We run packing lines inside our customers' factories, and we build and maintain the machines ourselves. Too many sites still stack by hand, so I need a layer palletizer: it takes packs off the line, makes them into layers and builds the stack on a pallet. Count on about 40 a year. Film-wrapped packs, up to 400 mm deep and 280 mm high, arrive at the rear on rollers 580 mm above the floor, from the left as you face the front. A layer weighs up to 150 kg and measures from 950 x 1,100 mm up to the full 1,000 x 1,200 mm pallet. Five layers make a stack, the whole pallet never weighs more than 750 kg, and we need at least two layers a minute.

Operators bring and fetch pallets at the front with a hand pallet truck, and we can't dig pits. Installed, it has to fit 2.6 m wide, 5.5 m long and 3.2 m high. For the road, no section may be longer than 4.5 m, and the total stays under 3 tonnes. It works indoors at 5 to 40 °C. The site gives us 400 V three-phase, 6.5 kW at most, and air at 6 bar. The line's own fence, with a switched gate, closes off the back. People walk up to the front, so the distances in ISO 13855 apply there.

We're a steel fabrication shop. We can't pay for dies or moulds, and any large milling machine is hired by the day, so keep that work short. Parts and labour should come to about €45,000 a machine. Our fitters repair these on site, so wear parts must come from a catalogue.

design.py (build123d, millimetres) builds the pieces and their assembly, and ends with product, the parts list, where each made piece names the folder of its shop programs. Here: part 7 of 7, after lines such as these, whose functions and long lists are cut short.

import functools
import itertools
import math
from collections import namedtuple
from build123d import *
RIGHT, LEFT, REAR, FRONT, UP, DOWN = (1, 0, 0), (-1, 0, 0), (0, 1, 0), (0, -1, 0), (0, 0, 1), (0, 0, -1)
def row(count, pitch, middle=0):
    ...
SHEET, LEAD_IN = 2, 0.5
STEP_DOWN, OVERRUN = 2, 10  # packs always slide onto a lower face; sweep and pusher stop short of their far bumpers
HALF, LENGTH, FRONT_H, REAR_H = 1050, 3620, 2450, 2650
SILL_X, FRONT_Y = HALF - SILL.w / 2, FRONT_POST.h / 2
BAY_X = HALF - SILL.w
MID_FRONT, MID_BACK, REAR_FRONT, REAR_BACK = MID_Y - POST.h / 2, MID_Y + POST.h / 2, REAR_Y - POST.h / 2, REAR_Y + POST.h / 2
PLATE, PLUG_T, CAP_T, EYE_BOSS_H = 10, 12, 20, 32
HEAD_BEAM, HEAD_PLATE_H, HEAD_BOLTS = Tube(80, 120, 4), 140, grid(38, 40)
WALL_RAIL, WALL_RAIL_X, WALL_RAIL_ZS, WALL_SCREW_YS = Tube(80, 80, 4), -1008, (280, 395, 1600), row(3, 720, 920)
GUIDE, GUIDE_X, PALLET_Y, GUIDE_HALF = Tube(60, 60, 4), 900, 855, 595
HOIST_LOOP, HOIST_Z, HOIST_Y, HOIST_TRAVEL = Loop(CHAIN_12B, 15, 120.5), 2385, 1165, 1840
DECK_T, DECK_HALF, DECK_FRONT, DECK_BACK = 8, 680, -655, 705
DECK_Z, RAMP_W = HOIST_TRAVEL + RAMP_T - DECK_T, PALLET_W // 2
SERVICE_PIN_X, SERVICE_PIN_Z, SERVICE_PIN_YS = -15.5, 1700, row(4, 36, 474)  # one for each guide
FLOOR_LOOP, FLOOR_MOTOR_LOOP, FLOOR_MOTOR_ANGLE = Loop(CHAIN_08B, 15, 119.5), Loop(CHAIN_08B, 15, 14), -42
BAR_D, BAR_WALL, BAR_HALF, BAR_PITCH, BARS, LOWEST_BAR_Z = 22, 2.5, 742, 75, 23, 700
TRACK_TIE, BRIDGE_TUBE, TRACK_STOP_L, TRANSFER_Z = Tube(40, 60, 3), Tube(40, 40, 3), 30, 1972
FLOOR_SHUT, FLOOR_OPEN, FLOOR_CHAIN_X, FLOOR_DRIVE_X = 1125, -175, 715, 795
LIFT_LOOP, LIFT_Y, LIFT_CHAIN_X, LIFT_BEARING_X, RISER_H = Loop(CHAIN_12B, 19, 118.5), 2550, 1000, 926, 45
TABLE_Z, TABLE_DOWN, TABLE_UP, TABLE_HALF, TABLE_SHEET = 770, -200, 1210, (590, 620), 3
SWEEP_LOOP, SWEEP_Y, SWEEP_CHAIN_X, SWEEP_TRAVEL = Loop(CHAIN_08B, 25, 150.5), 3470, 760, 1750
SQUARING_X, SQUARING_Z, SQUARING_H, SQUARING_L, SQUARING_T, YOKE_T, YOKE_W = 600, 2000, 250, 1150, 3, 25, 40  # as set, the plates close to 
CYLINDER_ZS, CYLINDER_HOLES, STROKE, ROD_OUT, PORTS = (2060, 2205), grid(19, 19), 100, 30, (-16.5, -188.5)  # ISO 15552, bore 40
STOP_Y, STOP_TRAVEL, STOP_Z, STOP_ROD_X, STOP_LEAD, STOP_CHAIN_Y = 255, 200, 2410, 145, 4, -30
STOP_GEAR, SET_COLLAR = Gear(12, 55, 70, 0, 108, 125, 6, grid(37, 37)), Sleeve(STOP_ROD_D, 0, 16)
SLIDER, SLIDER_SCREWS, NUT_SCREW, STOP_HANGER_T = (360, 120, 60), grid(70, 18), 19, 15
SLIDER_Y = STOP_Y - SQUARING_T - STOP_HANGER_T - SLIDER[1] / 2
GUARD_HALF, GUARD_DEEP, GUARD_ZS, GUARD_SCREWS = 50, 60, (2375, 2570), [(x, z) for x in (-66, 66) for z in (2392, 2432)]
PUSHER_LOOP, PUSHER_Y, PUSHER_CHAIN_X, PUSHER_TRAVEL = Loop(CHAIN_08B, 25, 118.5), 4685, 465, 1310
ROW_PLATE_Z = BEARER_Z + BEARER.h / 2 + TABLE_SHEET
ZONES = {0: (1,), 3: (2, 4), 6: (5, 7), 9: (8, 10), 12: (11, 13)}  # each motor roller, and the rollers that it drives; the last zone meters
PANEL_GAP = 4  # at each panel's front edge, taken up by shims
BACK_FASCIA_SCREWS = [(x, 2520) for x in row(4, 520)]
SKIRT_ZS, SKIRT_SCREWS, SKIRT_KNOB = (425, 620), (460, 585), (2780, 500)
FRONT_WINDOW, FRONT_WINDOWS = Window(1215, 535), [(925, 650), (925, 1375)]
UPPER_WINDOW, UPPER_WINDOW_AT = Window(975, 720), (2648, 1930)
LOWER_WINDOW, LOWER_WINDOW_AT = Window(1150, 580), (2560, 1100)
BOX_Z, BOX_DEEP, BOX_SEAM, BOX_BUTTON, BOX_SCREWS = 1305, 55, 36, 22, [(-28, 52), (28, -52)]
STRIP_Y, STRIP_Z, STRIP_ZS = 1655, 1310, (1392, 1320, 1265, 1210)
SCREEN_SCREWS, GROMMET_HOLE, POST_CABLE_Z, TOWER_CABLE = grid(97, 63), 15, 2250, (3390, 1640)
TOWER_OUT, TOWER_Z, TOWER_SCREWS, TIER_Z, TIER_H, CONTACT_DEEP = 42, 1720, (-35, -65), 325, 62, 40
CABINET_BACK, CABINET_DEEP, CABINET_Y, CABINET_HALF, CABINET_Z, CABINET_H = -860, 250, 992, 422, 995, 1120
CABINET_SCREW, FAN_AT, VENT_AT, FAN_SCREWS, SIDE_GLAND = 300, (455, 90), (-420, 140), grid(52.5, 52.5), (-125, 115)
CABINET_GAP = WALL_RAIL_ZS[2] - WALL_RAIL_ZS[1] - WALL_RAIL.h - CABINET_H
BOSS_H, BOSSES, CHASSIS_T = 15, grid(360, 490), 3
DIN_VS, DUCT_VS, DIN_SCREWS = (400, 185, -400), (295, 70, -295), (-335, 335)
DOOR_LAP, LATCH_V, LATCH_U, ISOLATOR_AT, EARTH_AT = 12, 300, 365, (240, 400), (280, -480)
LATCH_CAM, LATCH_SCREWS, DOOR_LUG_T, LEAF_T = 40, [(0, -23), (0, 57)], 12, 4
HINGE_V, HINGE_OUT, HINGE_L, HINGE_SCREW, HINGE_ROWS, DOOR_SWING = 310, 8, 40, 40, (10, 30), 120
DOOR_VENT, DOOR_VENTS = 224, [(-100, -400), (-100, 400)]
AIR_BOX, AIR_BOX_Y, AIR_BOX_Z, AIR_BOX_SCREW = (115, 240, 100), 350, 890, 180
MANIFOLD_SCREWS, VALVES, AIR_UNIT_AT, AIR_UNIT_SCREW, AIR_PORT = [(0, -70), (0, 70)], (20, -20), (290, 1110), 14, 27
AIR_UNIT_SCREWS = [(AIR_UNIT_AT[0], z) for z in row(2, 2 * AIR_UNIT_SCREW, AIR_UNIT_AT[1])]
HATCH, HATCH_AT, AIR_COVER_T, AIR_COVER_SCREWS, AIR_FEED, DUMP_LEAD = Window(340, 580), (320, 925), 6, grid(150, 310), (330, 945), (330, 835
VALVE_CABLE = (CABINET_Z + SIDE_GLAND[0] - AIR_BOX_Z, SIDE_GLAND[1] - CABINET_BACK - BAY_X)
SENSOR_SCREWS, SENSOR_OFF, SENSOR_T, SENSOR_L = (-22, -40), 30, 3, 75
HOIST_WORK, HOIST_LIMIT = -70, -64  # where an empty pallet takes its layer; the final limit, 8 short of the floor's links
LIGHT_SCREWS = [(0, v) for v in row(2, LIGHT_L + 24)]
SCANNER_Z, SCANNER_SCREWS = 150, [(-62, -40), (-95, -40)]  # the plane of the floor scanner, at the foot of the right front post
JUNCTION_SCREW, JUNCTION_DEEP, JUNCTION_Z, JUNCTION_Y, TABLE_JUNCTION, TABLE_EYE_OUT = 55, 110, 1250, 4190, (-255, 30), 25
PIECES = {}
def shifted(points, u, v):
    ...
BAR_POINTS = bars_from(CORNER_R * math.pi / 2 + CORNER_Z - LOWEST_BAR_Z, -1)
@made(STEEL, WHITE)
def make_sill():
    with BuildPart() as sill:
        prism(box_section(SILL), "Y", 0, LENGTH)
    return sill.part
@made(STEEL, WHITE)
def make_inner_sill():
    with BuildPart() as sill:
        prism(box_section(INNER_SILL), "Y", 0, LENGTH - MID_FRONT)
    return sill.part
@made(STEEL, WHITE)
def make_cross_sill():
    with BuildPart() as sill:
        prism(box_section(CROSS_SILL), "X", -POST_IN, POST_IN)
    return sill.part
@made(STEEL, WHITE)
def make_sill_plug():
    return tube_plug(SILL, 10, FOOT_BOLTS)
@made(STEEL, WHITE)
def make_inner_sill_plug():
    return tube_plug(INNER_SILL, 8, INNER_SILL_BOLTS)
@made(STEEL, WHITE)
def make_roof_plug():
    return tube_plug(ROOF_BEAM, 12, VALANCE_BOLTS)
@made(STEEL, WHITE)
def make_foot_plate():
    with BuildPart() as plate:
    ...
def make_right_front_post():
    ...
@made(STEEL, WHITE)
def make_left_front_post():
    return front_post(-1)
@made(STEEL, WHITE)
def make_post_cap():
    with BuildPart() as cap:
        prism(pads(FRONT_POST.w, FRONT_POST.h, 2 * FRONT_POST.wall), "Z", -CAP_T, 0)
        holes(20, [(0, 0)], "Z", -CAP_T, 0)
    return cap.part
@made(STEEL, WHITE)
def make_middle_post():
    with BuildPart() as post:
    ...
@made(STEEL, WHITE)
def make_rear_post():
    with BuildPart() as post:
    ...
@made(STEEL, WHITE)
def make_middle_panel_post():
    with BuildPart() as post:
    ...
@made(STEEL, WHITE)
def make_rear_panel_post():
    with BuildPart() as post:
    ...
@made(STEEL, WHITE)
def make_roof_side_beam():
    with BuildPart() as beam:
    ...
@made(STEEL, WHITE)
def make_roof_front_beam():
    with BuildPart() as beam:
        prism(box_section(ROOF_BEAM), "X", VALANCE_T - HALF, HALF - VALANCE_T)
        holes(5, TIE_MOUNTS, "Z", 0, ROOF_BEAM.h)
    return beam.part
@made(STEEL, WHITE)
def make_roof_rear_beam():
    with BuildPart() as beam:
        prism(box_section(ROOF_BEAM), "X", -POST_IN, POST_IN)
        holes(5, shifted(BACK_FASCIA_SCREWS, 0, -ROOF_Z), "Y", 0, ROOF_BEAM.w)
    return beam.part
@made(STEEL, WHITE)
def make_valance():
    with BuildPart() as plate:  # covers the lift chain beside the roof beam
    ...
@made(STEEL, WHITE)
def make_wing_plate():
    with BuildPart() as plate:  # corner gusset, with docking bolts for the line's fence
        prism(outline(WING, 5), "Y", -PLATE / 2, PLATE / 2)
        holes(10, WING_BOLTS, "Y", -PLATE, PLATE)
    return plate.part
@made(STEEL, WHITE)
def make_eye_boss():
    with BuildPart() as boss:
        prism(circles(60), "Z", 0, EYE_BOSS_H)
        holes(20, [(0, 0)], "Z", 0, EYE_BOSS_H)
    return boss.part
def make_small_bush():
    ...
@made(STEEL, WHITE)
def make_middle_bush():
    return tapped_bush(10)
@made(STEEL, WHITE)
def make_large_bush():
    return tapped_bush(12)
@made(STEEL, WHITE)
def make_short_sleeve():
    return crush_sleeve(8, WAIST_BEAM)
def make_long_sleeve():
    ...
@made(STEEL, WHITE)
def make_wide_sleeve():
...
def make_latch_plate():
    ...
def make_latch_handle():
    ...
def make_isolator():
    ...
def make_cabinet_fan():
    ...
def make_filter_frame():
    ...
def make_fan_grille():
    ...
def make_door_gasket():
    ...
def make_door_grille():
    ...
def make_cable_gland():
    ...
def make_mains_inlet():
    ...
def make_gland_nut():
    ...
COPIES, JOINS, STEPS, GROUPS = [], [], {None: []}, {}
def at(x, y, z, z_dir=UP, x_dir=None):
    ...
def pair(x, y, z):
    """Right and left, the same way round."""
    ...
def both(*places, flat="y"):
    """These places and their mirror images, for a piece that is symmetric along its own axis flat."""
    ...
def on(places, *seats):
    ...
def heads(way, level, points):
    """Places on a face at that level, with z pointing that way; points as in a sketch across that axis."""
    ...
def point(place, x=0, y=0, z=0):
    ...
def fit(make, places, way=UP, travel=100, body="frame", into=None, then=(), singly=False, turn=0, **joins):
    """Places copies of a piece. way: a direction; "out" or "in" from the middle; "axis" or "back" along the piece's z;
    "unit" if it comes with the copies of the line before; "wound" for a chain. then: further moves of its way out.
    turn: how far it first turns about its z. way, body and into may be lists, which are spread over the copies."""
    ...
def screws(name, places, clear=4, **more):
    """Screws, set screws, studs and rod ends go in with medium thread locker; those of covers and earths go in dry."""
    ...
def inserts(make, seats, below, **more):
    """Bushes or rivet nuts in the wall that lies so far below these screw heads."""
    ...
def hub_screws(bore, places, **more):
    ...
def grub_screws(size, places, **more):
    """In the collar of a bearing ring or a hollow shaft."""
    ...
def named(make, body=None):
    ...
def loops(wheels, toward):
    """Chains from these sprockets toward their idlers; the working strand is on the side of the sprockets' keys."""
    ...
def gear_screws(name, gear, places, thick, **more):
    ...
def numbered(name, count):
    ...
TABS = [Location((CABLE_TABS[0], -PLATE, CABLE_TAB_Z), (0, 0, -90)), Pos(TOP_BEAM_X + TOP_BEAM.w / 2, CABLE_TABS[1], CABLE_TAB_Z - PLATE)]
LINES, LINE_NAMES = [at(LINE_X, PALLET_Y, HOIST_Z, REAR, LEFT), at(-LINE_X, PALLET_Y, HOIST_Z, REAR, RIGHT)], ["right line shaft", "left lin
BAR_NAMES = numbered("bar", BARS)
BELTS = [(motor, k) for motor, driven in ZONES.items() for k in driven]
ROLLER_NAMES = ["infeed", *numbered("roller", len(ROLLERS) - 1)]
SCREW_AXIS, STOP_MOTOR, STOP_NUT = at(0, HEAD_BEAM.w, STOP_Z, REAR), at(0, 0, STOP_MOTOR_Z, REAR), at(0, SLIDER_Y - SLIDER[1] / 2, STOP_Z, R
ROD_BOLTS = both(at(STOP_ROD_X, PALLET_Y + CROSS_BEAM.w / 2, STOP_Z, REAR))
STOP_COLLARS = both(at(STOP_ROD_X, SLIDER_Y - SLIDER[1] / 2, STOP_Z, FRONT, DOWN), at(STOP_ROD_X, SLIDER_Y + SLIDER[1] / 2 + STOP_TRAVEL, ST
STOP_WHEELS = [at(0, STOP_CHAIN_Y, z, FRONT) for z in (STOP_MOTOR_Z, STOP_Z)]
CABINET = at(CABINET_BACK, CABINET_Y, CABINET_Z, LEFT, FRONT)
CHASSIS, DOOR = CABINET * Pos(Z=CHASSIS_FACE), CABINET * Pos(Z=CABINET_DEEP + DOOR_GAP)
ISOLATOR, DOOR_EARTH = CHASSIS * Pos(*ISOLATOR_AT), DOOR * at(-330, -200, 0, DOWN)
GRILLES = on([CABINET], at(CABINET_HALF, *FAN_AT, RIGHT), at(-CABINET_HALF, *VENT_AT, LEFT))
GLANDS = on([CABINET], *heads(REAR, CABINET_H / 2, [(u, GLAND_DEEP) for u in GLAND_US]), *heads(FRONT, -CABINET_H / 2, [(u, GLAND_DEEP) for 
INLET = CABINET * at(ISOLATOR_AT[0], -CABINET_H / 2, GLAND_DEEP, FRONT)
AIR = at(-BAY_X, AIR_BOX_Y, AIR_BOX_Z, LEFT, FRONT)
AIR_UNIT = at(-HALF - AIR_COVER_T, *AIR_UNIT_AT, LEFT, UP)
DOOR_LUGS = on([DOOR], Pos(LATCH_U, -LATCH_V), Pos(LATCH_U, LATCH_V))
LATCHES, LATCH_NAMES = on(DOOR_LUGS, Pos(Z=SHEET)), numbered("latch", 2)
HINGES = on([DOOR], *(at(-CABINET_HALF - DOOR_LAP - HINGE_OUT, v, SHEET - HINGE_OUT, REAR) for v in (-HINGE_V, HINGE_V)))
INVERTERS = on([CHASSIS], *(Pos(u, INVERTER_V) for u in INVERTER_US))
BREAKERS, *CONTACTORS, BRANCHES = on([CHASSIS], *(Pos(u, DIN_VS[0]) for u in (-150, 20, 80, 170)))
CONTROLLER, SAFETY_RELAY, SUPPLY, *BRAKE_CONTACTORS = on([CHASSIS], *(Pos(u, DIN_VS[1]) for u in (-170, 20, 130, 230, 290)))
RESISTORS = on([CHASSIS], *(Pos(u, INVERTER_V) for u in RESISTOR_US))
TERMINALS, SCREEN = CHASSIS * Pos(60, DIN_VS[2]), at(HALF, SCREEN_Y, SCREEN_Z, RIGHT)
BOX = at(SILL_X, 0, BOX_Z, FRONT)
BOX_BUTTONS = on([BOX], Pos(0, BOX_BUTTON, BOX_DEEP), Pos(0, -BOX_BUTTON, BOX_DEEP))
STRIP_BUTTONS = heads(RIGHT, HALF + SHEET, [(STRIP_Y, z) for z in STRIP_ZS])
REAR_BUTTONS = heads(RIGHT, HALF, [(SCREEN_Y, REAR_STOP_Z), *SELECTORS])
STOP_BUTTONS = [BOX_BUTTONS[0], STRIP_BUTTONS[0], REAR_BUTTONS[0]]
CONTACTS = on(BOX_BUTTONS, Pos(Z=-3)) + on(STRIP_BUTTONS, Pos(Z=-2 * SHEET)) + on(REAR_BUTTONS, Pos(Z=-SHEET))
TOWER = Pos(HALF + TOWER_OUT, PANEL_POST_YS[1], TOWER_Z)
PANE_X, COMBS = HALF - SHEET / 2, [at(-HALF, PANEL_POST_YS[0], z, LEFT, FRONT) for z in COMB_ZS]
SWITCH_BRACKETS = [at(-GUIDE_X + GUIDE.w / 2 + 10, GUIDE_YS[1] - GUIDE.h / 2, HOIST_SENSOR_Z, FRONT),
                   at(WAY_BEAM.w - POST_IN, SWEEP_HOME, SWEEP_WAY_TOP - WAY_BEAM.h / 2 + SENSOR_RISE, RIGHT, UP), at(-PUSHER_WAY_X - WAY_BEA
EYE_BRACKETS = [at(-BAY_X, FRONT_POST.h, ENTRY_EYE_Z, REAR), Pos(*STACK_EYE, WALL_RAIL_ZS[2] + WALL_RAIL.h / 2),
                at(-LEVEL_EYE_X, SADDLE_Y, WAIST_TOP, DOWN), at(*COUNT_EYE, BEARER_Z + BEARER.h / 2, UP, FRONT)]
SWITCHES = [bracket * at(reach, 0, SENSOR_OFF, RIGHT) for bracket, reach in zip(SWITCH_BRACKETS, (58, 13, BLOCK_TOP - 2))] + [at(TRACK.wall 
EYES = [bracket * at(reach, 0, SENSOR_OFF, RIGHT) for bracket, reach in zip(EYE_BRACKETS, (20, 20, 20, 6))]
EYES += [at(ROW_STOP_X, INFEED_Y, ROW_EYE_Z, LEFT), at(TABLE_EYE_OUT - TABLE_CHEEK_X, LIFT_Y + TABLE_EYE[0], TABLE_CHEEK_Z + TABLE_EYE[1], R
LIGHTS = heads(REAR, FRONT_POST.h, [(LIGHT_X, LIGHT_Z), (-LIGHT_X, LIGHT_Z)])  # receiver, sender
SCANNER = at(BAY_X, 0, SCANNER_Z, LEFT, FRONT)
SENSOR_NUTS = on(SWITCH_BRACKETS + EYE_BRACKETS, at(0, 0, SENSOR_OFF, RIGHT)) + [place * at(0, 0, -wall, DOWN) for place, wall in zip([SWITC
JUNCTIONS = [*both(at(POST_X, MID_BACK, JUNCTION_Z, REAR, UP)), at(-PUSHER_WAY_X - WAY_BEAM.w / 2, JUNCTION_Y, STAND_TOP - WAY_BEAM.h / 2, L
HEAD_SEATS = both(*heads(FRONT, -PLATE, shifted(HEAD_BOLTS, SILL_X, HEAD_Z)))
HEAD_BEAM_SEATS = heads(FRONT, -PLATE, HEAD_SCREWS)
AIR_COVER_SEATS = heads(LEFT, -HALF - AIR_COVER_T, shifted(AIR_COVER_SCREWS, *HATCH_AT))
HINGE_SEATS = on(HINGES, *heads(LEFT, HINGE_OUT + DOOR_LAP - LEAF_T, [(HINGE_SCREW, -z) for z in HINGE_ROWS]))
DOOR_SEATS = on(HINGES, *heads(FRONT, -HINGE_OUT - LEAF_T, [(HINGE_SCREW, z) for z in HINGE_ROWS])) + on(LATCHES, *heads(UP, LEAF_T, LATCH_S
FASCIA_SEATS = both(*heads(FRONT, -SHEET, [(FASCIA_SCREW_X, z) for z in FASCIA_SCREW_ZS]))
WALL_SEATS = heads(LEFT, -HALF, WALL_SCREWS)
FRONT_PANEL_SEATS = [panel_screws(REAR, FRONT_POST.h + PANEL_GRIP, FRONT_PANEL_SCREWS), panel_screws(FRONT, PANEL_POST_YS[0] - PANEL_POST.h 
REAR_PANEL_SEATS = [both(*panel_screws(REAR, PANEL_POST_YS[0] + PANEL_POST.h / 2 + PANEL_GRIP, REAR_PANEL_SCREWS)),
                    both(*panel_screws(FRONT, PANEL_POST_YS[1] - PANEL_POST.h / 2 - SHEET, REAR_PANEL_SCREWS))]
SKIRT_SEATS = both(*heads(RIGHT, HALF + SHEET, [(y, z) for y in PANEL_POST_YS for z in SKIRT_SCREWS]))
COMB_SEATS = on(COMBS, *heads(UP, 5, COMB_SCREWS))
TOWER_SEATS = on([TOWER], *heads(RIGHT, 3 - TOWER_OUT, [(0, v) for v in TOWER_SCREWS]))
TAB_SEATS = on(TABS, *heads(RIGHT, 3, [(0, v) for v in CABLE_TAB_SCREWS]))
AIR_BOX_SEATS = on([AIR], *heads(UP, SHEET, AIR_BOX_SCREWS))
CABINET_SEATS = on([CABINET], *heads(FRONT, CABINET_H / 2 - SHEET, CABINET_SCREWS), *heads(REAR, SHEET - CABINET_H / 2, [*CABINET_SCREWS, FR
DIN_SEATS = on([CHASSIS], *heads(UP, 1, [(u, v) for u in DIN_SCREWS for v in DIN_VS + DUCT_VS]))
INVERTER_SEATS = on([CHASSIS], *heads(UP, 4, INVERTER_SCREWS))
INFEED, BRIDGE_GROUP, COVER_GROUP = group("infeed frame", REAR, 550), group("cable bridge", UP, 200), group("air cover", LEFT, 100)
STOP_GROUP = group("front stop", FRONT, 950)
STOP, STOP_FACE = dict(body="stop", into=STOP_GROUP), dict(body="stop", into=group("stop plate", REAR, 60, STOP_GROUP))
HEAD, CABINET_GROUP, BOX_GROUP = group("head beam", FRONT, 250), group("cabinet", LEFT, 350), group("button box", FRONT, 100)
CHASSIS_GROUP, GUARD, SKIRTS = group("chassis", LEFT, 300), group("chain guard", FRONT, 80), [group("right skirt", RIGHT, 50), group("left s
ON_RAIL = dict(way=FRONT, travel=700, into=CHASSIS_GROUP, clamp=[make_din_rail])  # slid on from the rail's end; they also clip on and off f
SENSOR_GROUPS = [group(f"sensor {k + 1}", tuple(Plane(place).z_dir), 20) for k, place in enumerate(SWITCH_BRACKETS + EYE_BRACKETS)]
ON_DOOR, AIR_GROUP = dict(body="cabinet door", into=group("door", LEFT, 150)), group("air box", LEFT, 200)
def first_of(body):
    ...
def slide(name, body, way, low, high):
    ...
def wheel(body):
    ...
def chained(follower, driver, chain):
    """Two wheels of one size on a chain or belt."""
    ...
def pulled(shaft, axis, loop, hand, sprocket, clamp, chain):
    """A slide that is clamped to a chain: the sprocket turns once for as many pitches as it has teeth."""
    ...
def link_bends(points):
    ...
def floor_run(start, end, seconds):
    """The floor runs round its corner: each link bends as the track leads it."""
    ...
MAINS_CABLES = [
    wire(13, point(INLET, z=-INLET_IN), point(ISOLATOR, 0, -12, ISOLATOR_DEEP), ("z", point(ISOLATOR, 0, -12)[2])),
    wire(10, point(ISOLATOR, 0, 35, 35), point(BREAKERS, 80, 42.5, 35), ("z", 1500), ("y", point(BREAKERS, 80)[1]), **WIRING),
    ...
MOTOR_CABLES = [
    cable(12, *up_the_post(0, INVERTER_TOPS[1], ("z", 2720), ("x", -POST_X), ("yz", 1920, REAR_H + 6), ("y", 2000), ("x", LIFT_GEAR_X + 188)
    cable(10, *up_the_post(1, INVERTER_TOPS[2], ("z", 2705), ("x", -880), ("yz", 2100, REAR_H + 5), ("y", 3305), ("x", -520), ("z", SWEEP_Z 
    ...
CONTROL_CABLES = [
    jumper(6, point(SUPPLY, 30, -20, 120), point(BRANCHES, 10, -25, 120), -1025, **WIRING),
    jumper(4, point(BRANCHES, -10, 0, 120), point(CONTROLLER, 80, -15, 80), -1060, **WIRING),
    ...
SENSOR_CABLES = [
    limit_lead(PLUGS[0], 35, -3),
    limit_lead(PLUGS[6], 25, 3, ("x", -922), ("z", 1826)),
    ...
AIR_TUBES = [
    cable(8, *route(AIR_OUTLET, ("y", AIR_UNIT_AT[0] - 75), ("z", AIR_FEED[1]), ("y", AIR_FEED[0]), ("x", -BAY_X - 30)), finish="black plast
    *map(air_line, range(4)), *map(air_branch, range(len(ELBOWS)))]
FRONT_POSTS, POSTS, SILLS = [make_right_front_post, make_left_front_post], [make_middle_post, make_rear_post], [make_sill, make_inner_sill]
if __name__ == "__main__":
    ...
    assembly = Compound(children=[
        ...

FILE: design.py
        *fit(make_stop_slider, Pos(0, SLIDER_Y, STOP_Z), **STOP),  # Stop slider
        *fit(make_slider_bush, both(*(at(STOP_ROD_X, y, STOP_Z, way) for y, way in zip(row(2, SLIDER[1], SLIDER_Y), (FRONT, REAR)))), "axis", 50, **STOP, press=[make_stop_slider]),  # Slider bush
        *fit(make_stop_hanger, Pos(0, SLIDER_Y + SLIDER[1] / 2, STOP_Z), **STOP_FACE),  # Stop hanger
        *fit(make_stop_plate, Location((0, STOP_Y, SQUARING_Z), (0, 0, -90)), DOWN, SQUARING_H, **STOP_FACE, weld=[make_stop_hanger]),  # Stop plate
        *screws("ISO4017 M8x30", heads(REAR, STOP_Y - SQUARING_T, shifted(SLIDER_SCREWS, 0, STOP_Z)), **STOP),  # Bolt M8x30
        *fit(make_lead_screw, SCREW_AXIS, FRONT, 680, "lead screw", STOP_GROUP),  # Lead screw

        *fit(make_lead_nut, STOP_NUT, "unit", **STOP),  # Lead nut
        *screws("ISO4762 M5x20", on([STOP_NUT], *heads(DOWN, -10, [(-NUT_SCREW, 0), (NUT_SCREW, 0)])), **STOP),  # Cap screw M5x20
        *fit(make_stop_rod, pair(STOP_ROD_X, HEAD_BEAM.w, STOP_Z), REAR, 200, into=STOP_GROUP),  # Stop rod
        *fit(make_set_collar, STOP_COLLARS, "axis", 400, into=STOP_GROUP),  # Set collar
        *grub_screws(SET_COLLAR, STOP_COLLARS, into=STOP_GROUP),  # Set screw M6x6
        *screws("ISO4017 M8x100", ROD_BOLTS),  # Bolt M8x100
        *fit(make_head_beam, Pos(0, HEAD_BEAM.w / 2, FRONT_H - HEAD_BEAM.h / 2), into=HEAD),  # Head beam
        *inserts(make_small_bush, HEAD_BEAM_SEATS, PLATE, into=HEAD, weld=[make_head_beam]),  # Small bush
        *fit(make_long_sleeve, both(at(STOP_ROD_X, 0, STOP_Z, FRONT)), "axis", 85, into=HEAD, weld=[make_head_beam]),  # Long sleeve
        *fit(make_head_plate, Pos(), FRONT, into=HEAD, weld=[make_head_beam]),  # Head plate
        *screws("ISO4017 M8x20", HEAD_BEAM_SEATS, into=HEAD),  # Bolt M8x20
        *fit(make_screw_bush, at(0, 0, STOP_Z, REAR), "axis", 100, into=HEAD, press=[make_head_plate]),  # Screw bush
        *screws("ISO4017 M10x25", HEAD_SEATS),  # Bolt M10x25
        *screws("ISO4017 M8x100", both(at(STOP_ROD_X, -PLATE, STOP_Z, FRONT))),  # Bolt M8x100
        *fit(make_stop_gearmotor, STOP_MOTOR, REAR, 70),  # Stop gearmotor
        *fit(make_stop_output, STOP_MOTOR, "unit", body="stop motor"),  # Stop output
        *gear_screws("ISO4762 M6x20", STOP_GEAR, [STOP_MOTOR], PLATE),  # Cap screw M6x20
        *fit(make_small_sprocket, STOP_WHEELS, FRONT, 30, ["stop motor", "lead screw"]),  # Small sprocket
        *hub_screws(12, STOP_WHEELS, body=["stop motor", "lead screw"]),  # Set screw M5x8
        *fit(make_small_chain, loops(STOP_WHEELS[:1], DOWN), "wound"),  # Small chain
        *fit(make_chain_guard, Pos(0, -PLATE), into=GUARD),  # Chain guard
        *fit(make_guard_end, [Pos(0, -PLATE, z) for z in (GUARD_ZS[0] - SHEET, GUARD_ZS[1])], [DOWN, UP], 20, into=GUARD, weld=[make_chain_guard]),  # Guard end
        *screws("ISO7380 M6x10", heads(FRONT, -PLATE - SHEET, GUARD_SCREWS)),  # Button screw M6x10
        *fit(make_cable_tab, TABS),  # Cable tab
        *screws("ISO7380 M6x10", TAB_SEATS[:2]),  # Button screw M6x10
        *screws("ISO7380 M6x20", TAB_SEATS[2:]),  # Button screw M6x20

        *fit(make_sensor_bracket, SWITCH_BRACKETS + EYE_BRACKETS, "axis", into=SENSOR_GROUPS),  # Sensor bracket
        *fit(make_proximity_sensor, SWITCHES, "back", 70, into=[*SENSOR_GROUPS[:3], None]),  # Proximity sensor
        *fit(make_photo_eye, EYES, "back", 30, [*["frame"] * 5, "table"], [*SENSOR_GROUPS[3:], None, None]),  # Photo eye
        *fit(make_sensor_nut, SENSOR_NUTS, "axis", 75, [*["frame"] * 9, "table"], [*SENSOR_GROUPS, None, None, None], singly=True),  # Sensor nut
        *screws("ISO4762 M4x8", on(SWITCH_BRACKETS + EYE_BRACKETS, *heads(UP, SENSOR_T, [(u, 0) for u in SENSOR_SCREWS]))),  # Cap screw M4x8
        *fit(make_light_curtain, LIGHTS, REAR, 15, then=[("in", 250)]),  # Light curtain
        *screws("ISO4017 M5x10", on(LIGHTS, *heads(UP, 3, LIGHT_SCREWS)), then=[("in", 250)]),  # Bolt M5x10
        *fit(make_floor_scanner, SCANNER, LEFT),  # Floor scanner
        *screws("ISO4017 M5x10", on([SCANNER], *heads(UP, 3, SCANNER_SCREWS))),  # Bolt M5x10
        *fit(make_junction_box, JUNCTIONS, "axis", 30, ["frame", "frame", "frame", "table"], singly=True),  # Junction box
        *screws("ISO4762 M5x16", on(JUNCTIONS, *heads(UP, 5, [(-JUNCTION_SCREW, 0), (JUNCTION_SCREW, 0)])), JUNCTION_DEEP, body=["frame", "frame", "frame", "table"], singly=True),  # Cap screw M5x16
        *fit(make_cabinet_shell, CABINET, into=CABINET_GROUP),  # Cabinet shell
        *fit(make_cabinet_roof, CABINET * Pos(Y=CABINET_H / 2 - SHEET), into=CABINET_GROUP, weld=[make_cabinet_shell]),  # Cabinet roof
        *fit(make_cabinet_floor, CABINET * Pos(Y=-CABINET_H / 2), DOWN, into=CABINET_GROUP, weld=[make_cabinet_shell]),  # Cabinet floor
        *fit(make_chassis_boss, on([CABINET], *heads(UP, SHEET, BOSSES)), LEFT, 260, into=CABINET_GROUP, weld=[make_cabinet_shell]),  # Chassis boss
        *fit(make_door_lug, DOOR_LUGS, LEFT, 20, into=CABINET_GROUP, weld=[make_cabinet_shell]),  # Door lug
        *inserts(rivet_nut(5), HINGE_SEATS, LEAF_T, into=CABINET_GROUP, crimp=[make_cabinet_shell]),  # Rivet nut M5
        *fit(shims(8, CABINET_GAP), on(CABINET_SEATS[:2], Pos(Z=-SHEET)), LEFT, 120),  # Shims M8
        *screws("ISO4017 M8x25", CABINET_SEATS[:2]),  # Bolt M8x25
        *screws("ISO4017 M8x20", CABINET_SEATS[2:]),  # Bolt M8x20
        *fit(make_chassis_plate, CHASSIS, into=CHASSIS_GROUP),  # Chassis plate
        *inserts(rivet_nut(5), DIN_SEATS, 1, into=CHASSIS_GROUP, crimp=[make_chassis_plate]),  # Rivet nut M5
        *inserts(rivet_nut(5), INVERTER_SEATS, 4, into=CHASSIS_GROUP, crimp=[make_chassis_plate]),  # Rivet nut M5
        *inserts(rivet_nut(6), [CHASSIS * Pos(*EARTH_AT)], 0, into=CHASSIS_GROUP, crimp=[make_chassis_plate]),  # Rivet nut M6
        *fit(make_din_rail, on([CHASSIS], *(Pos(Y=v) for v in DIN_VS)), LEFT, into=CHASSIS_GROUP),  # Din rail
        *fit(make_wire_duct, on([CHASSIS], *(Pos(Y=v) for v in DUCT_VS)), LEFT, into=CHASSIS_GROUP),  # Wire duct
        *screws("ISO7380 M5x12", DIN_SEATS, into=CHASSIS_GROUP),  # Button screw M5x12
        *fit(make_large_inverter, INVERTERS[:2], LEFT, into=CHASSIS_GROUP),  # Large inverter
        *fit(make_small_inverter, INVERTERS[2:], LEFT, into=CHASSIS_GROUP),  # Small inverter
        *fit(make_braking_resistor, RESISTORS, LEFT, into=CHASSIS_GROUP),  # Braking resistor
        *screws("ISO7380 M5x16", INVERTER_SEATS, into=CHASSIS_GROUP),  # Button screw M5x16
        *screws("ISO7380 M6x16", CHASSIS * Pos(*EARTH_AT), into=CHASSIS_GROUP),  # Button screw M6x16
        *fit(make_breaker_bank, BREAKERS, **ON_RAIL),  # Breaker bank
        *fit(make_contactor, CONTACTORS[0], **ON_RAIL),  # Contactor
        *fit(make_contactor, CONTACTORS[1], **ON_RAIL),  # Contactor
        *fit(make_branch_breaker, BRANCHES, **ON_RAIL),  # Branch breaker
        *fit(make_isolator, ISOLATOR, **ON_RAIL),  # Isolator
        *fit(make_controller, CONTROLLER, **ON_RAIL),  # Controller
        *fit(make_safety_relay, SAFETY_RELAY, **ON_RAIL),  # Safety relay
        *fit(make_power_supply, SUPPLY, **ON_RAIL),  # Power supply
        *fit(make_contactor, BRAKE_CONTACTORS, **ON_RAIL, singly=True),  # Contactor
        *fit(make_terminal_strip, TERMINALS, **ON_RAIL),  # Terminal strip
        *screws("ISO7380 M6x10", on([CHASSIS], *heads(UP, 0, BOSSES))),  # Button screw M6x10
        *fit(make_cabinet_fan, GRILLES[0] * at(0, 0, -SHEET, DOWN), LEFT, 250),  # Cabinet fan
        *fit(make_filter_frame, GRILLES[1] * at(0, 0, -SHEET, DOWN), LEFT, 250),  # Filter frame
        *fit(make_fan_grille, GRILLES, LEFT, 250),  # Fan grille
        *screws("ISO4762 M4x20", on(GRILLES, *heads(UP, 8, FAN_SCREWS))),  # Cap screw M4x20
        *fit(make_air_box, AIR, into=AIR_GROUP),  # Air box
        *fit(make_valve_manifold, AIR * Pos(Z=SHEET), LEFT, 120, into=AIR_GROUP),  # Valve manifold
        *screws("ISO7380 M6x10", on([AIR], *heads(DOWN, 0, MANIFOLD_SCREWS)), into=AIR_GROUP),  # Button screw M6x10
        *screws("ISO7380 M6x20", AIR_BOX_SEATS),  # Button screw M6x20
        *fit(make_service_pin, heads(UP, WALL_RAIL_ZS[2] + WALL_RAIL.h / 2, [(WALL_RAIL_X, y) for y in SERVICE_PIN_YS]), UP, 140, rests=[make_wall_rail]),  # Service pin

        *fit(make_left_wall, Pos(-HALF, 0), LEFT),  # Left wall
        *screws("ISO7380 M6x20", WALL_SEATS),  # Button screw M6x20
        *inserts(rivet_nut(6), AIR_COVER_SEATS, AIR_COVER_T, crimp=[make_left_wall]),  # Rivet nut M6
        *fit(make_air_cover, Pos(-HALF, 0), into=COVER_GROUP),  # Air cover
        *fit(make_air_unit, AIR_UNIT, LEFT, into=COVER_GROUP),  # Air unit
        *screws("ISO7380 M6x16", heads(RIGHT, -HALF, AIR_UNIT_SCREWS), into=COVER_GROUP),  # Button screw M6x16
        *screws("ISO7380 M6x20", AIR_COVER_SEATS),  # Button screw M6x20
        *fit(make_cable_gland, GLANDS, "axis", 15),  # Cable gland
        *fit(make_mains_inlet, INLET, "axis", 18),  # Mains inlet
        *fit(make_gland_nut, on([*GLANDS, INLET], Pos(Z=-SHEET)), "back", 15),  # Gland nut
        *fit(make_cabinet_door, DOOR, **ON_DOOR),  # Cabinet door
        *fit(make_chassis_boss, DOOR_EARTH, RIGHT, 30, **ON_DOOR, weld=[make_cabinet_door]),  # Chassis boss
        *inserts(rivet_nut(5), DOOR_SEATS, LEAF_T, **ON_DOOR, crimp=[make_cabinet_door]),  # Rivet nut M5
        *fit(make_door_gasket, DOOR, RIGHT, 30, **ON_DOOR, glue=[make_cabinet_door]),  # Door gasket
        *fit(make_door_grille, on([DOOR], *heads(UP, SHEET, DOOR_VENTS)), LEFT, 15, **ON_DOOR, snap=[make_cabinet_door]),  # Door grille
        *fit(make_isolator_knob, DOOR * Pos(*ISOLATOR_AT, SHEET), LEFT, 30, **ON_DOOR),  # Isolator knob
        *fit(make_fixing_ring, DOOR * Pos(*ISOLATOR_AT), RIGHT, 30, **ON_DOOR),  # Fixing ring
        *screws("ISO7380 M6x10", DOOR_EARTH * Pos(Z=BOSS_H), **ON_DOOR),  # Button screw M6x10
        *fit(make_hinge_base, HINGES, REAR),  # Hinge base
        *fit(make_hinge_leaf, HINGES, "unit", body=ON_DOOR["body"]),  # Hinge leaf
        *fit(make_latch_plate, LATCHES, "axis", 30, ON_DOOR["body"], singly=True, turn=90),  # Latch plate
        *fit(make_latch_handle, LATCHES, "unit", body=LATCH_NAMES),  # Latch handle
        *screws("ISO7380 M5x16", HINGE_SEATS),  # Button screw M5x16
        *screws("ISO7380 M5x16", DOOR_SEATS, body=ON_DOOR["body"]),  # Button screw M5x16
        *fit(make_front_panel, Pos(HALF, 0), RIGHT),  # Front panel
        *fit(shims(6, PANEL_GAP), on(FRONT_PANEL_SEATS[0], Pos(Z=-SHEET)), "out", 70),  # Shims M6
        *screws("ISO7380 M6x20", sum(FRONT_PANEL_SEATS, []), 30, then=[("in", 300)], singly=True),  # Button screw M6x20
        *fit(make_right_rear_panel, Pos(HALF, 0), RIGHT, 250),  # Right rear panel
        *fit(make_left_rear_panel, Pos(-HALF, 0), LEFT),  # Left rear panel
        *fit(shims(6, PANEL_GAP), on(REAR_PANEL_SEATS[0], Pos(Z=-SHEET)), "out", 70),  # Shims M6
        *screws("ISO7380 M6x20", sum(REAR_PANEL_SEATS, []), 300, singly=True),  # Button screw M6x20
        *fit(make_skirt, pair(HALF + SHEET / 2, 0, 0), into=SKIRTS),  # Skirt
        *fit(make_skirt_knob, both(at(HALF + SHEET, *SKIRT_KNOB, RIGHT)), "axis", 20, into=SKIRTS),  # Skirt knob
        *screws("ISO4032 M6", both(at(HALF, *SKIRT_KNOB, LEFT)), into=SKIRTS),  # Nut M6
        *screws("ISO7380 M6x20", SKIRT_SEATS),  # Button screw M6x20
        *fit(make_fascia, Pos(), FRONT),  # Fascia
        *screws("ISO4762 M8x20", FASCIA_SEATS),  # Cap screw M8x20
        *fit(make_back_fascia, Pos(0, REAR_BACK), REAR),  # Back fascia
        *screws("ISO7380 M5x8", heads(REAR, REAR_BACK + SHEET, BACK_FASCIA_SCREWS)),  # Button screw M5x8
        *fit(make_control_strip, Pos(HALF, STRIP_Y, STRIP_Z), RIGHT),  # Control strip
        *fit(make_grommet, [at(BAY_X, FRONT_Y, POST_CABLE_Z, LEFT), BOX * Pos(0, BOX_BUTTON)], "axis", 15, press=[make_right_front_post]),  # Grommet
        *fit(make_cable_comb, COMBS, LEFT),  # Cable comb
        *screws("ISO7380 M6x20", COMB_SEATS),  # Button screw M6x20
        *fit(make_button_box, BOX, into=BOX_GROUP),  # Button box
        *fit(make_stop_disc, STOP_BUTTONS, "axis", 10, into=[BOX_GROUP, None, None]),  # Stop disc
        *fit(make_emergency_stop, on(STOP_BUTTONS, Pos(Z=1)), "axis", 25, into=[BOX_GROUP, None, None]),  # Emergency stop
        *fit(make_start_button, BOX_BUTTONS[1], "axis", 25, into=BOX_GROUP),  # Start button
        *fit(make_push_button, STRIP_BUTTONS[1:] + REAR_BUTTONS[1:], "axis", 25),  # Push button
        *fit(make_contact_block, CONTACTS[:2], "back", 70, into=BOX_GROUP),  # Contact block
        *fit(make_contact_block, CONTACTS[2:], "back", 320, singly=True),  # Contact block
        *screws("ISO4762 M4x65", on([BOX], *heads(UP, BOX_DEEP, BOX_SCREWS))),  # Cap screw M4x65
        *fit(make_touch_screen, SCREEN, RIGHT, 60),  # Touch screen
        *screws("ISO7380 M4x8", on([SCREEN], *heads(DOWN, -SHEET, SCREEN_SCREWS)), 300),  # Button screw M4x8
        *fit(make_grommet, [at(HALF, *TOWER_CABLE, RIGHT), AIR * at(-AIR_BOX[0], *VALVE_CABLE, LEFT)], "axis", 15, singly=True, press=[make_right_rear_panel, make_air_box]),  # Grommet
        *fit(make_tower_bracket, TOWER * Pos(-TOWER_OUT, 0), RIGHT),  # Tower bracket
        *screws("ISO7380 M6x20", TOWER_SEATS),  # Button screw M6x20
        *fit(make_tower_stalk, TOWER, UP, 30),  # Tower stalk
        *fit(make_green_tier, TOWER * Pos(Z=TIER_Z), "unit"),  # Green tier
        *fit(make_red_tier, TOWER * Pos(Z=TIER_Z + TIER_H), "unit"),  # Red tier
        *screws("ISO4032 M16", TOWER * at(0, 0, -3, DOWN)),  # Nut M16
        *fit(make_front_rim, [Pos(PANE_X, *p) for p in FRONT_WINDOWS], "out", 30, snap=[make_front_panel]),  # Front rim
        *fit(make_upper_rim, pair(PANE_X, *UPPER_WINDOW_AT), "out", 30, snap=[make_right_rear_panel, make_left_rear_panel]),  # Upper rim
        *fit(make_lower_rim, pair(PANE_X, *LOWER_WINDOW_AT), "out", 30, snap=[make_right_rear_panel, make_left_rear_panel]),  # Lower rim
        *fit(make_front_pane, [Pos(PANE_X, *p) for p in FRONT_WINDOWS], "out", 30, snap=[make_front_rim]),  # Front pane
        *fit(make_upper_pane, pair(PANE_X, *UPPER_WINDOW_AT), "out", 30, snap=[make_upper_rim]),  # Upper pane
        *fit(make_lower_pane, pair(PANE_X, *LOWER_WINDOW_AT), "out", 30, snap=[make_lower_rim]),  # Lower pane
    ])

    # The floor's slide is that of its first bar; the others follow it round the tracks' corner, and the chains pull the last
    # Ranges run from buffer to buffer. With a pallet on, the level eye ends the hoist's rise: it sees the top of pallet or stack 35 under the floor's links,
    # and the hoist creeps the last 21 with its torque limited to the weight on it; past that, the safety relay stops it, as it does at the final limit
    AXES = [slide("hoist", "carriage", UP, -HOIST_TRAVEL, 0), slide("lift", "table", UP, TABLE_DOWN, TABLE_UP), slide("floor", BAR_NAMES[0], FRONT, FLOOR_OPEN, FLOOR_SHUT),
            slide("sweep", "sweep", FRONT, 0, SWEEP_TRAVEL), slide("pusher", "pusher", FRONT, 0, PUSHER_TRAVEL), slide("stop", "stop", REAR, 0, STOP_TRAVEL),
            slide("right plate", "right plate", LEFT, 0, STROKE), slide("left plate", "left plate", RIGHT, 0, STROKE)]
    WHEELS = [*LINE_NAMES, "cross shaft", "lift shaft", "encoder", "floor shaft", "floor motor", "sweep shaft", "pusher shaft", "lead screw", "stop motor", *ROLLER_NAMES,
              *numbered("hoist idler", 4), *(name for axis in ("lift", "floor", "sweep", "pusher") for name in numbered(axis + " idler", 2))]

    product = {
        "name": "Two-bay layer palletizer",
        "yearly": 40,

        "pieces": {name: PIECES[name] for name in dict.fromkeys(copy.piece for copy in COPIES)},
        "bodies": {body: [copy.name for copy in COPIES if copy.body == body] for body in dict.fromkeys(copy.body for copy in COPIES)},
        "joins": JOINS,  # all welding is done before painting, and rivet nuts are set after it; the order lists each with its tube
        "joints": [*AXES, *map(wheel, WHEELS),
                   *({"name": f"link {k + 1}", "type": "hinge", "on": BAR_NAMES[k], "moves": BAR_NAMES[k + 1], "at": [0, *BAR_POINTS[k]], "axis": list(RIGHT),
                      "range": [round(-90 - bend), round(10 - bend)], "limp": True} for k, bend in enumerate(link_bends(BAR_POINTS))),
                   {"name": "cabinet door", "type": "hinge", "on": "frame", "moves": "cabinet door", "at": point(HINGES[0]), "axis": list(DOWN), "range": [0, DOOR_SWING], "after": dict.fromkeys(LATCH_NAMES, 90)},
                   *({"name": name, "type": "hinge", "on": "cabinet door", "moves": name, "at": point(place), "axis": list(LEFT), "range": [0, 90], "holds_by": parts}
                     for name, place, *parts in zip(LATCH_NAMES, LATCHES, named(make_latch_plate), named(make_latch_handle)))],
        "stops": [{"joint": "hoist", "at": -HOIST_TRAVEL, "between": ["Carriage arm-1", "Buffer-1"]}, {"joint": "hoist", "at": 0, "between": ["Guide roller-2", "Bumper-1"]},
                  {"joint": "lift", "at": TABLE_DOWN, "between": ["Table arm-1", "Buffer-5"]}, {"joint": "lift", "at": TABLE_UP, "between": ["Table cheek-1", "Buffer-7"]},
                  {"joint": "sweep", "at": SWEEP_TRAVEL, "between": ["Sweep block-3", "Bumper-5"]}, {"joint": "sweep", "at": 0, "between": ["Sweep block-1", "Bumper-6"]},
                  {"joint": "pusher", "at": PUSHER_TRAVEL, "between": ["Pusher block-3", "Bumper-9"]}, {"joint": "pusher", "at": 0, "between": ["Pusher block-1", "Bumper-10"]},
                  {"joint": "stop", "at": 0, "between": ["Stop slider-1", "Set collar-1"]}, {"joint": "stop", "at": STOP_TRAVEL, "between": ["Stop slider-1", "Set collar-2"]},
                  {"joint": "cabinet door", "at": 0, "between": ["Cabinet door-1", "Door lug-1"]}, {"joint": "cabinet door", "at": DOOR_SWING, "between": ["Hinge leaf-1", "Hinge base-1"]}],
        "couples": [
            *(pulled(LINE_NAMES[k > 2], "hoist", HOIST_LOOP, -1 if k > 2 else 1, f"Hoist sprocket-{k}", f"Levelling clamp-{k}", f"Hoist chain-{k}") for k in (1, 2, 3, 4)),
            {"follows": "cross shaft", "drive": LINE_NAMES[0], "ratio": 1, "between": ["Bevel input-1", "Bevel output-1"], "unit": True},
            {"follows": LINE_NAMES[1], "drive": "cross shaft", "ratio": -1, "between": ["Bevel output-2", "Bevel input-2"], "unit": True},
            *(chained(f"Hoist idler-{k}", f"Hoist sprocket-{k}", f"Hoist chain-{k}") for k in (1, 2, 3, 4)),
            *(pulled("lift shaft", "lift", LIFT_LOOP, 1, f"Lift sprocket-{k}", f"Heavy chain clamp-{k}", f"Lift chain-{k}") for k in (1, 2)),
            *(chained(f"Lift idler-{k}", f"Lift sprocket-{k}", f"Lift chain-{k}") for k in (1, 2)),
            chained("Small sprocket-2", "Small sprocket-1", "Small chain-1"),
            *(pulled("floor shaft", "floor", FLOOR_LOOP, 1, f"Floor sprocket-{k}", f"Light chain clamp-{k}", f"Floor chain-{k}") for k in (1, 2)),
            *(chained(f"Floor idler-{k}", f"Floor sprocket-{k}", f"Floor chain-{k}") for k in (1, 2)),
            chained("Floor sprocket-4", "Floor sprocket-3", "Floor motor chain-1"),
            *(pulled("sweep shaft", "sweep", SWEEP_LOOP, -1, f"Slide sprocket-{k}", f"Light chain clamp-{k + 2}", f"Sweep chain-{k}") for k in (1, 2)),
            *(chained(f"Slide idler-{k}", f"Slide sprocket-{k}", f"Sweep chain-{k}") for k in (1, 2)),
            *(pulled("pusher shaft", "pusher", PUSHER_LOOP, 1, f"Slide sprocket-{k + 2}", f"Light chain clamp-{k + 4}", f"Pusher chain-{k}") for k in (1, 2)),
            *(chained(f"Slide idler-{k + 2}", f"Slide sprocket-{k + 2}", f"Pusher chain-{k}") for k in (1, 2)),
            {"follows": "lead screw", "drive": "stop", "ratio": -360 / STOP_LEAD, "between": ["Lead screw-1", "Lead nut-1"], "unit": True},
            chained("Small sprocket-3", "Small sprocket-4", "Small chain-2"),
            *(chained(first_of(ROLLER_NAMES[k]).name, first_of(ROLLER_NAMES[motor]).name, belt) for (motor, k), belt in zip(BELTS, named(make_round_belt)))],
        "drives": [
            {"joint": "hoist", "by": ["Hoist gearmotor-1", "Hoist output-1"], "rated": 11000, "peak": 16500, "speed": 240, "brake": True},
            {"joint": "lift", "by": ["Lift gearmotor-1", "Lift output-1"], "rated": 3850, "peak": 5800, "speed": 280, "brake": True},
            {"joint": "floor", "by": ["Floor gearmotor-1", "Floor output-1"], "rated": 1650, "peak": 2500, "speed": 400, "brake": True},
            {"joint": "sweep", "by": ["Slide gearmotor-1", "Slide output-1"], "rated": 1150, "peak": 1700, "speed": 370, "brake": True},
            {"joint": "pusher", "by": ["Slide gearmotor-2", "Slide output-2"], "rated": 1150, "peak": 1700, "speed": 370, "brake": True},
            {"joint": "stop", "by": ["Stop gearmotor-1", "Stop output-1"], "rated": 1500, "peak": 2200, "speed": 18},
            {"joint": "right plate", "by": ["Air cylinder-1", "Piston rod-1"], "rated": 750, "peak": 1500, "speed": 100},  # two cylinders to a plate, at 3 and 6 bar; one is named
            {"joint": "left plate", "by": ["Air cylinder-3", "Piston rod-3"], "rated": 750, "peak": 1500, "speed": 100},
            *({"joint": ROLLER_NAMES[k], "by": parts, "rated": 1.7, "peak": 4, "speed": 1260}  # a zone stops once its pack is home
              for k, *parts in zip(ZONES, named(make_motor_roller_stator), named(make_motor_roller)))],
        "tools": [{"on": "Pallet deck-1", "at": [0, PALLET_Y, DECK_Z + DECK_T], "payload_kg": 750}, {"on": "Table top-1", "at": [0, LIFT_Y, TABLE_Z], "payload_kg": 150}],
        # 400 V, 3 phases and earth, 20 A: inlet under the cabinet, main switch, breakers, two contactors in series, the two large inverters,
        # and behind a 10 A breaker the small ones and the field inverter. Earth: from the inlet to the terminals, and on to the chassis, the frame and the door.
        # Brakes, 400 V, 6 A: from the breakers through two brake contactors in series to each inverter's brake output; without it the springs set them.
        # 24 V, 20 A: from the power supply (2 A breaker) by 4 mm2 to the branch breaker alone. Its channels: 4 A for each of the five motor rollers; 1 A for the fan;
        #   3 A for controller, valves, screen, tower and sensors; 3 A for safety relay, contactors, dump valve, scanner and light curtain.
        # Each motor's cable carries its brake and encoder too; all six inverters have their orders by the bus, and safe torque off from the safety relay.
        #   hoist 6.5 A (peak 10) and lift 3.5 A: 4 kW inverters, each with a braking resistor, 2.5 mm2, roof glands 8 and 1
        #   sweep 1.5 A, front stop 0.45 A (absolute encoder, so it needs no homing), pusher 1.5 A: 0.75 kW inverters, 1.5 mm2, roof glands 2 and 9, floor gland 1
        #   floor 1.9 A: field inverter beside it, fed through roof gland 5; bus and safe torque off, which sets its brake too, come from the right box
        # Controller inputs and outputs:
        #   lift encoder and its two limit switches: roof gland 3; sweep switch: in the sweep motor's cable
        #   left box (roof gland 4): floor switch, left plate open and shut, 24 V for the curtain's sender, and through the hanging hose the table's box and eye
        #   right box (roof gland 7): bus to field inverter and screen, tower, push buttons, right plate open and shut
        #   infeed box (floor gland 2): pusher switch, counting eye, row eye, five motor rollers of 2.5 A, and a socket that releases the feeding line
        #   manifold (side gland): two valves, entry eye, stack eye
        # Safety relay inputs:
        #   right box (roof gland 6): floor scanner, the curtain's receiver, side and rear stop buttons, reset; front buttons: roof gland 10, down inside the post
        #   roof gland 11: the hoist's final limit and level eye; terminals and infeed box: a socket for the gate switch of the line's fence
        # Any of them takes the torque off all six inverters, opens the brake contactors and dumps the air; stop buttons and gate drop the mains contactors too.
        # The scanner guards the pallet opening: its field lies 150 above the floor and reaches 1500 out from the posts, 1670 from the nearest moving piece.
        # ISO 13855 asks 1600 x 0.25 s + (1200 - 0.4 x 150) + 100 = 1640. The curtain backs it up against an arm put round a post.
        # The rear is open: the infeed stands inside the fence of the line that feeds it, and nothing runs unless that fence's gate is plugged in and shut.
        "cables": [*MAINS_CABLES, *MOTOR_CABLES, *CONTROL_CABLES, *SENSOR_CABLES, *AIR_TUBES],
        "carries": [{"on": ["Pallet deck-1"], "newtons": 7500}, {"on": ["Table top-1"], "newtons": 1500}],
        "order": [*({"group": name, "steps": steps} for name, steps in reversed(STEPS.items()) if name), *STEPS[None]],
        "show": [
            {"move": {**{ROLLER_NAMES[k]: 1440 for k in ZONES}, "lift": ROW_PLATE_Z - STEP_DOWN - TABLE_Z, "hoist": -HOIST_TRAVEL, "stop": 100}, "seconds": 1.2},
            {"move": {"pusher": PUSHER_TRAVEL - OVERRUN, "stop": 0}, "seconds": 0.9},
            {"move": {"pusher": 0, "hoist": HOIST_WORK}, "seconds": 1.1},
            {"move": {"lift": TRANSFER_Z + STEP_DOWN - TABLE_Z}, "seconds": 1},
            *floor_run(0, FLOOR_SHUT, 1),
            {"move": {"sweep": SWEEP_TRAVEL - OVERRUN}, "seconds": 1},
            {"move": {"right plate": STROKE, "left plate": STROKE}, "seconds": 0.4},
            *floor_run(FLOOR_SHUT, -2 * BAR_PITCH, 1),
            {"move": {"right plate": 0, "left plate": 0, "sweep": 0, "lift": 0, "hoist": -360}, "seconds": 1.2},
            *floor_run(-2 * BAR_PITCH, 0, 0.2)],
        "spec": {"grams": 2200000, "volts": 400, "watts": 6500},
    }
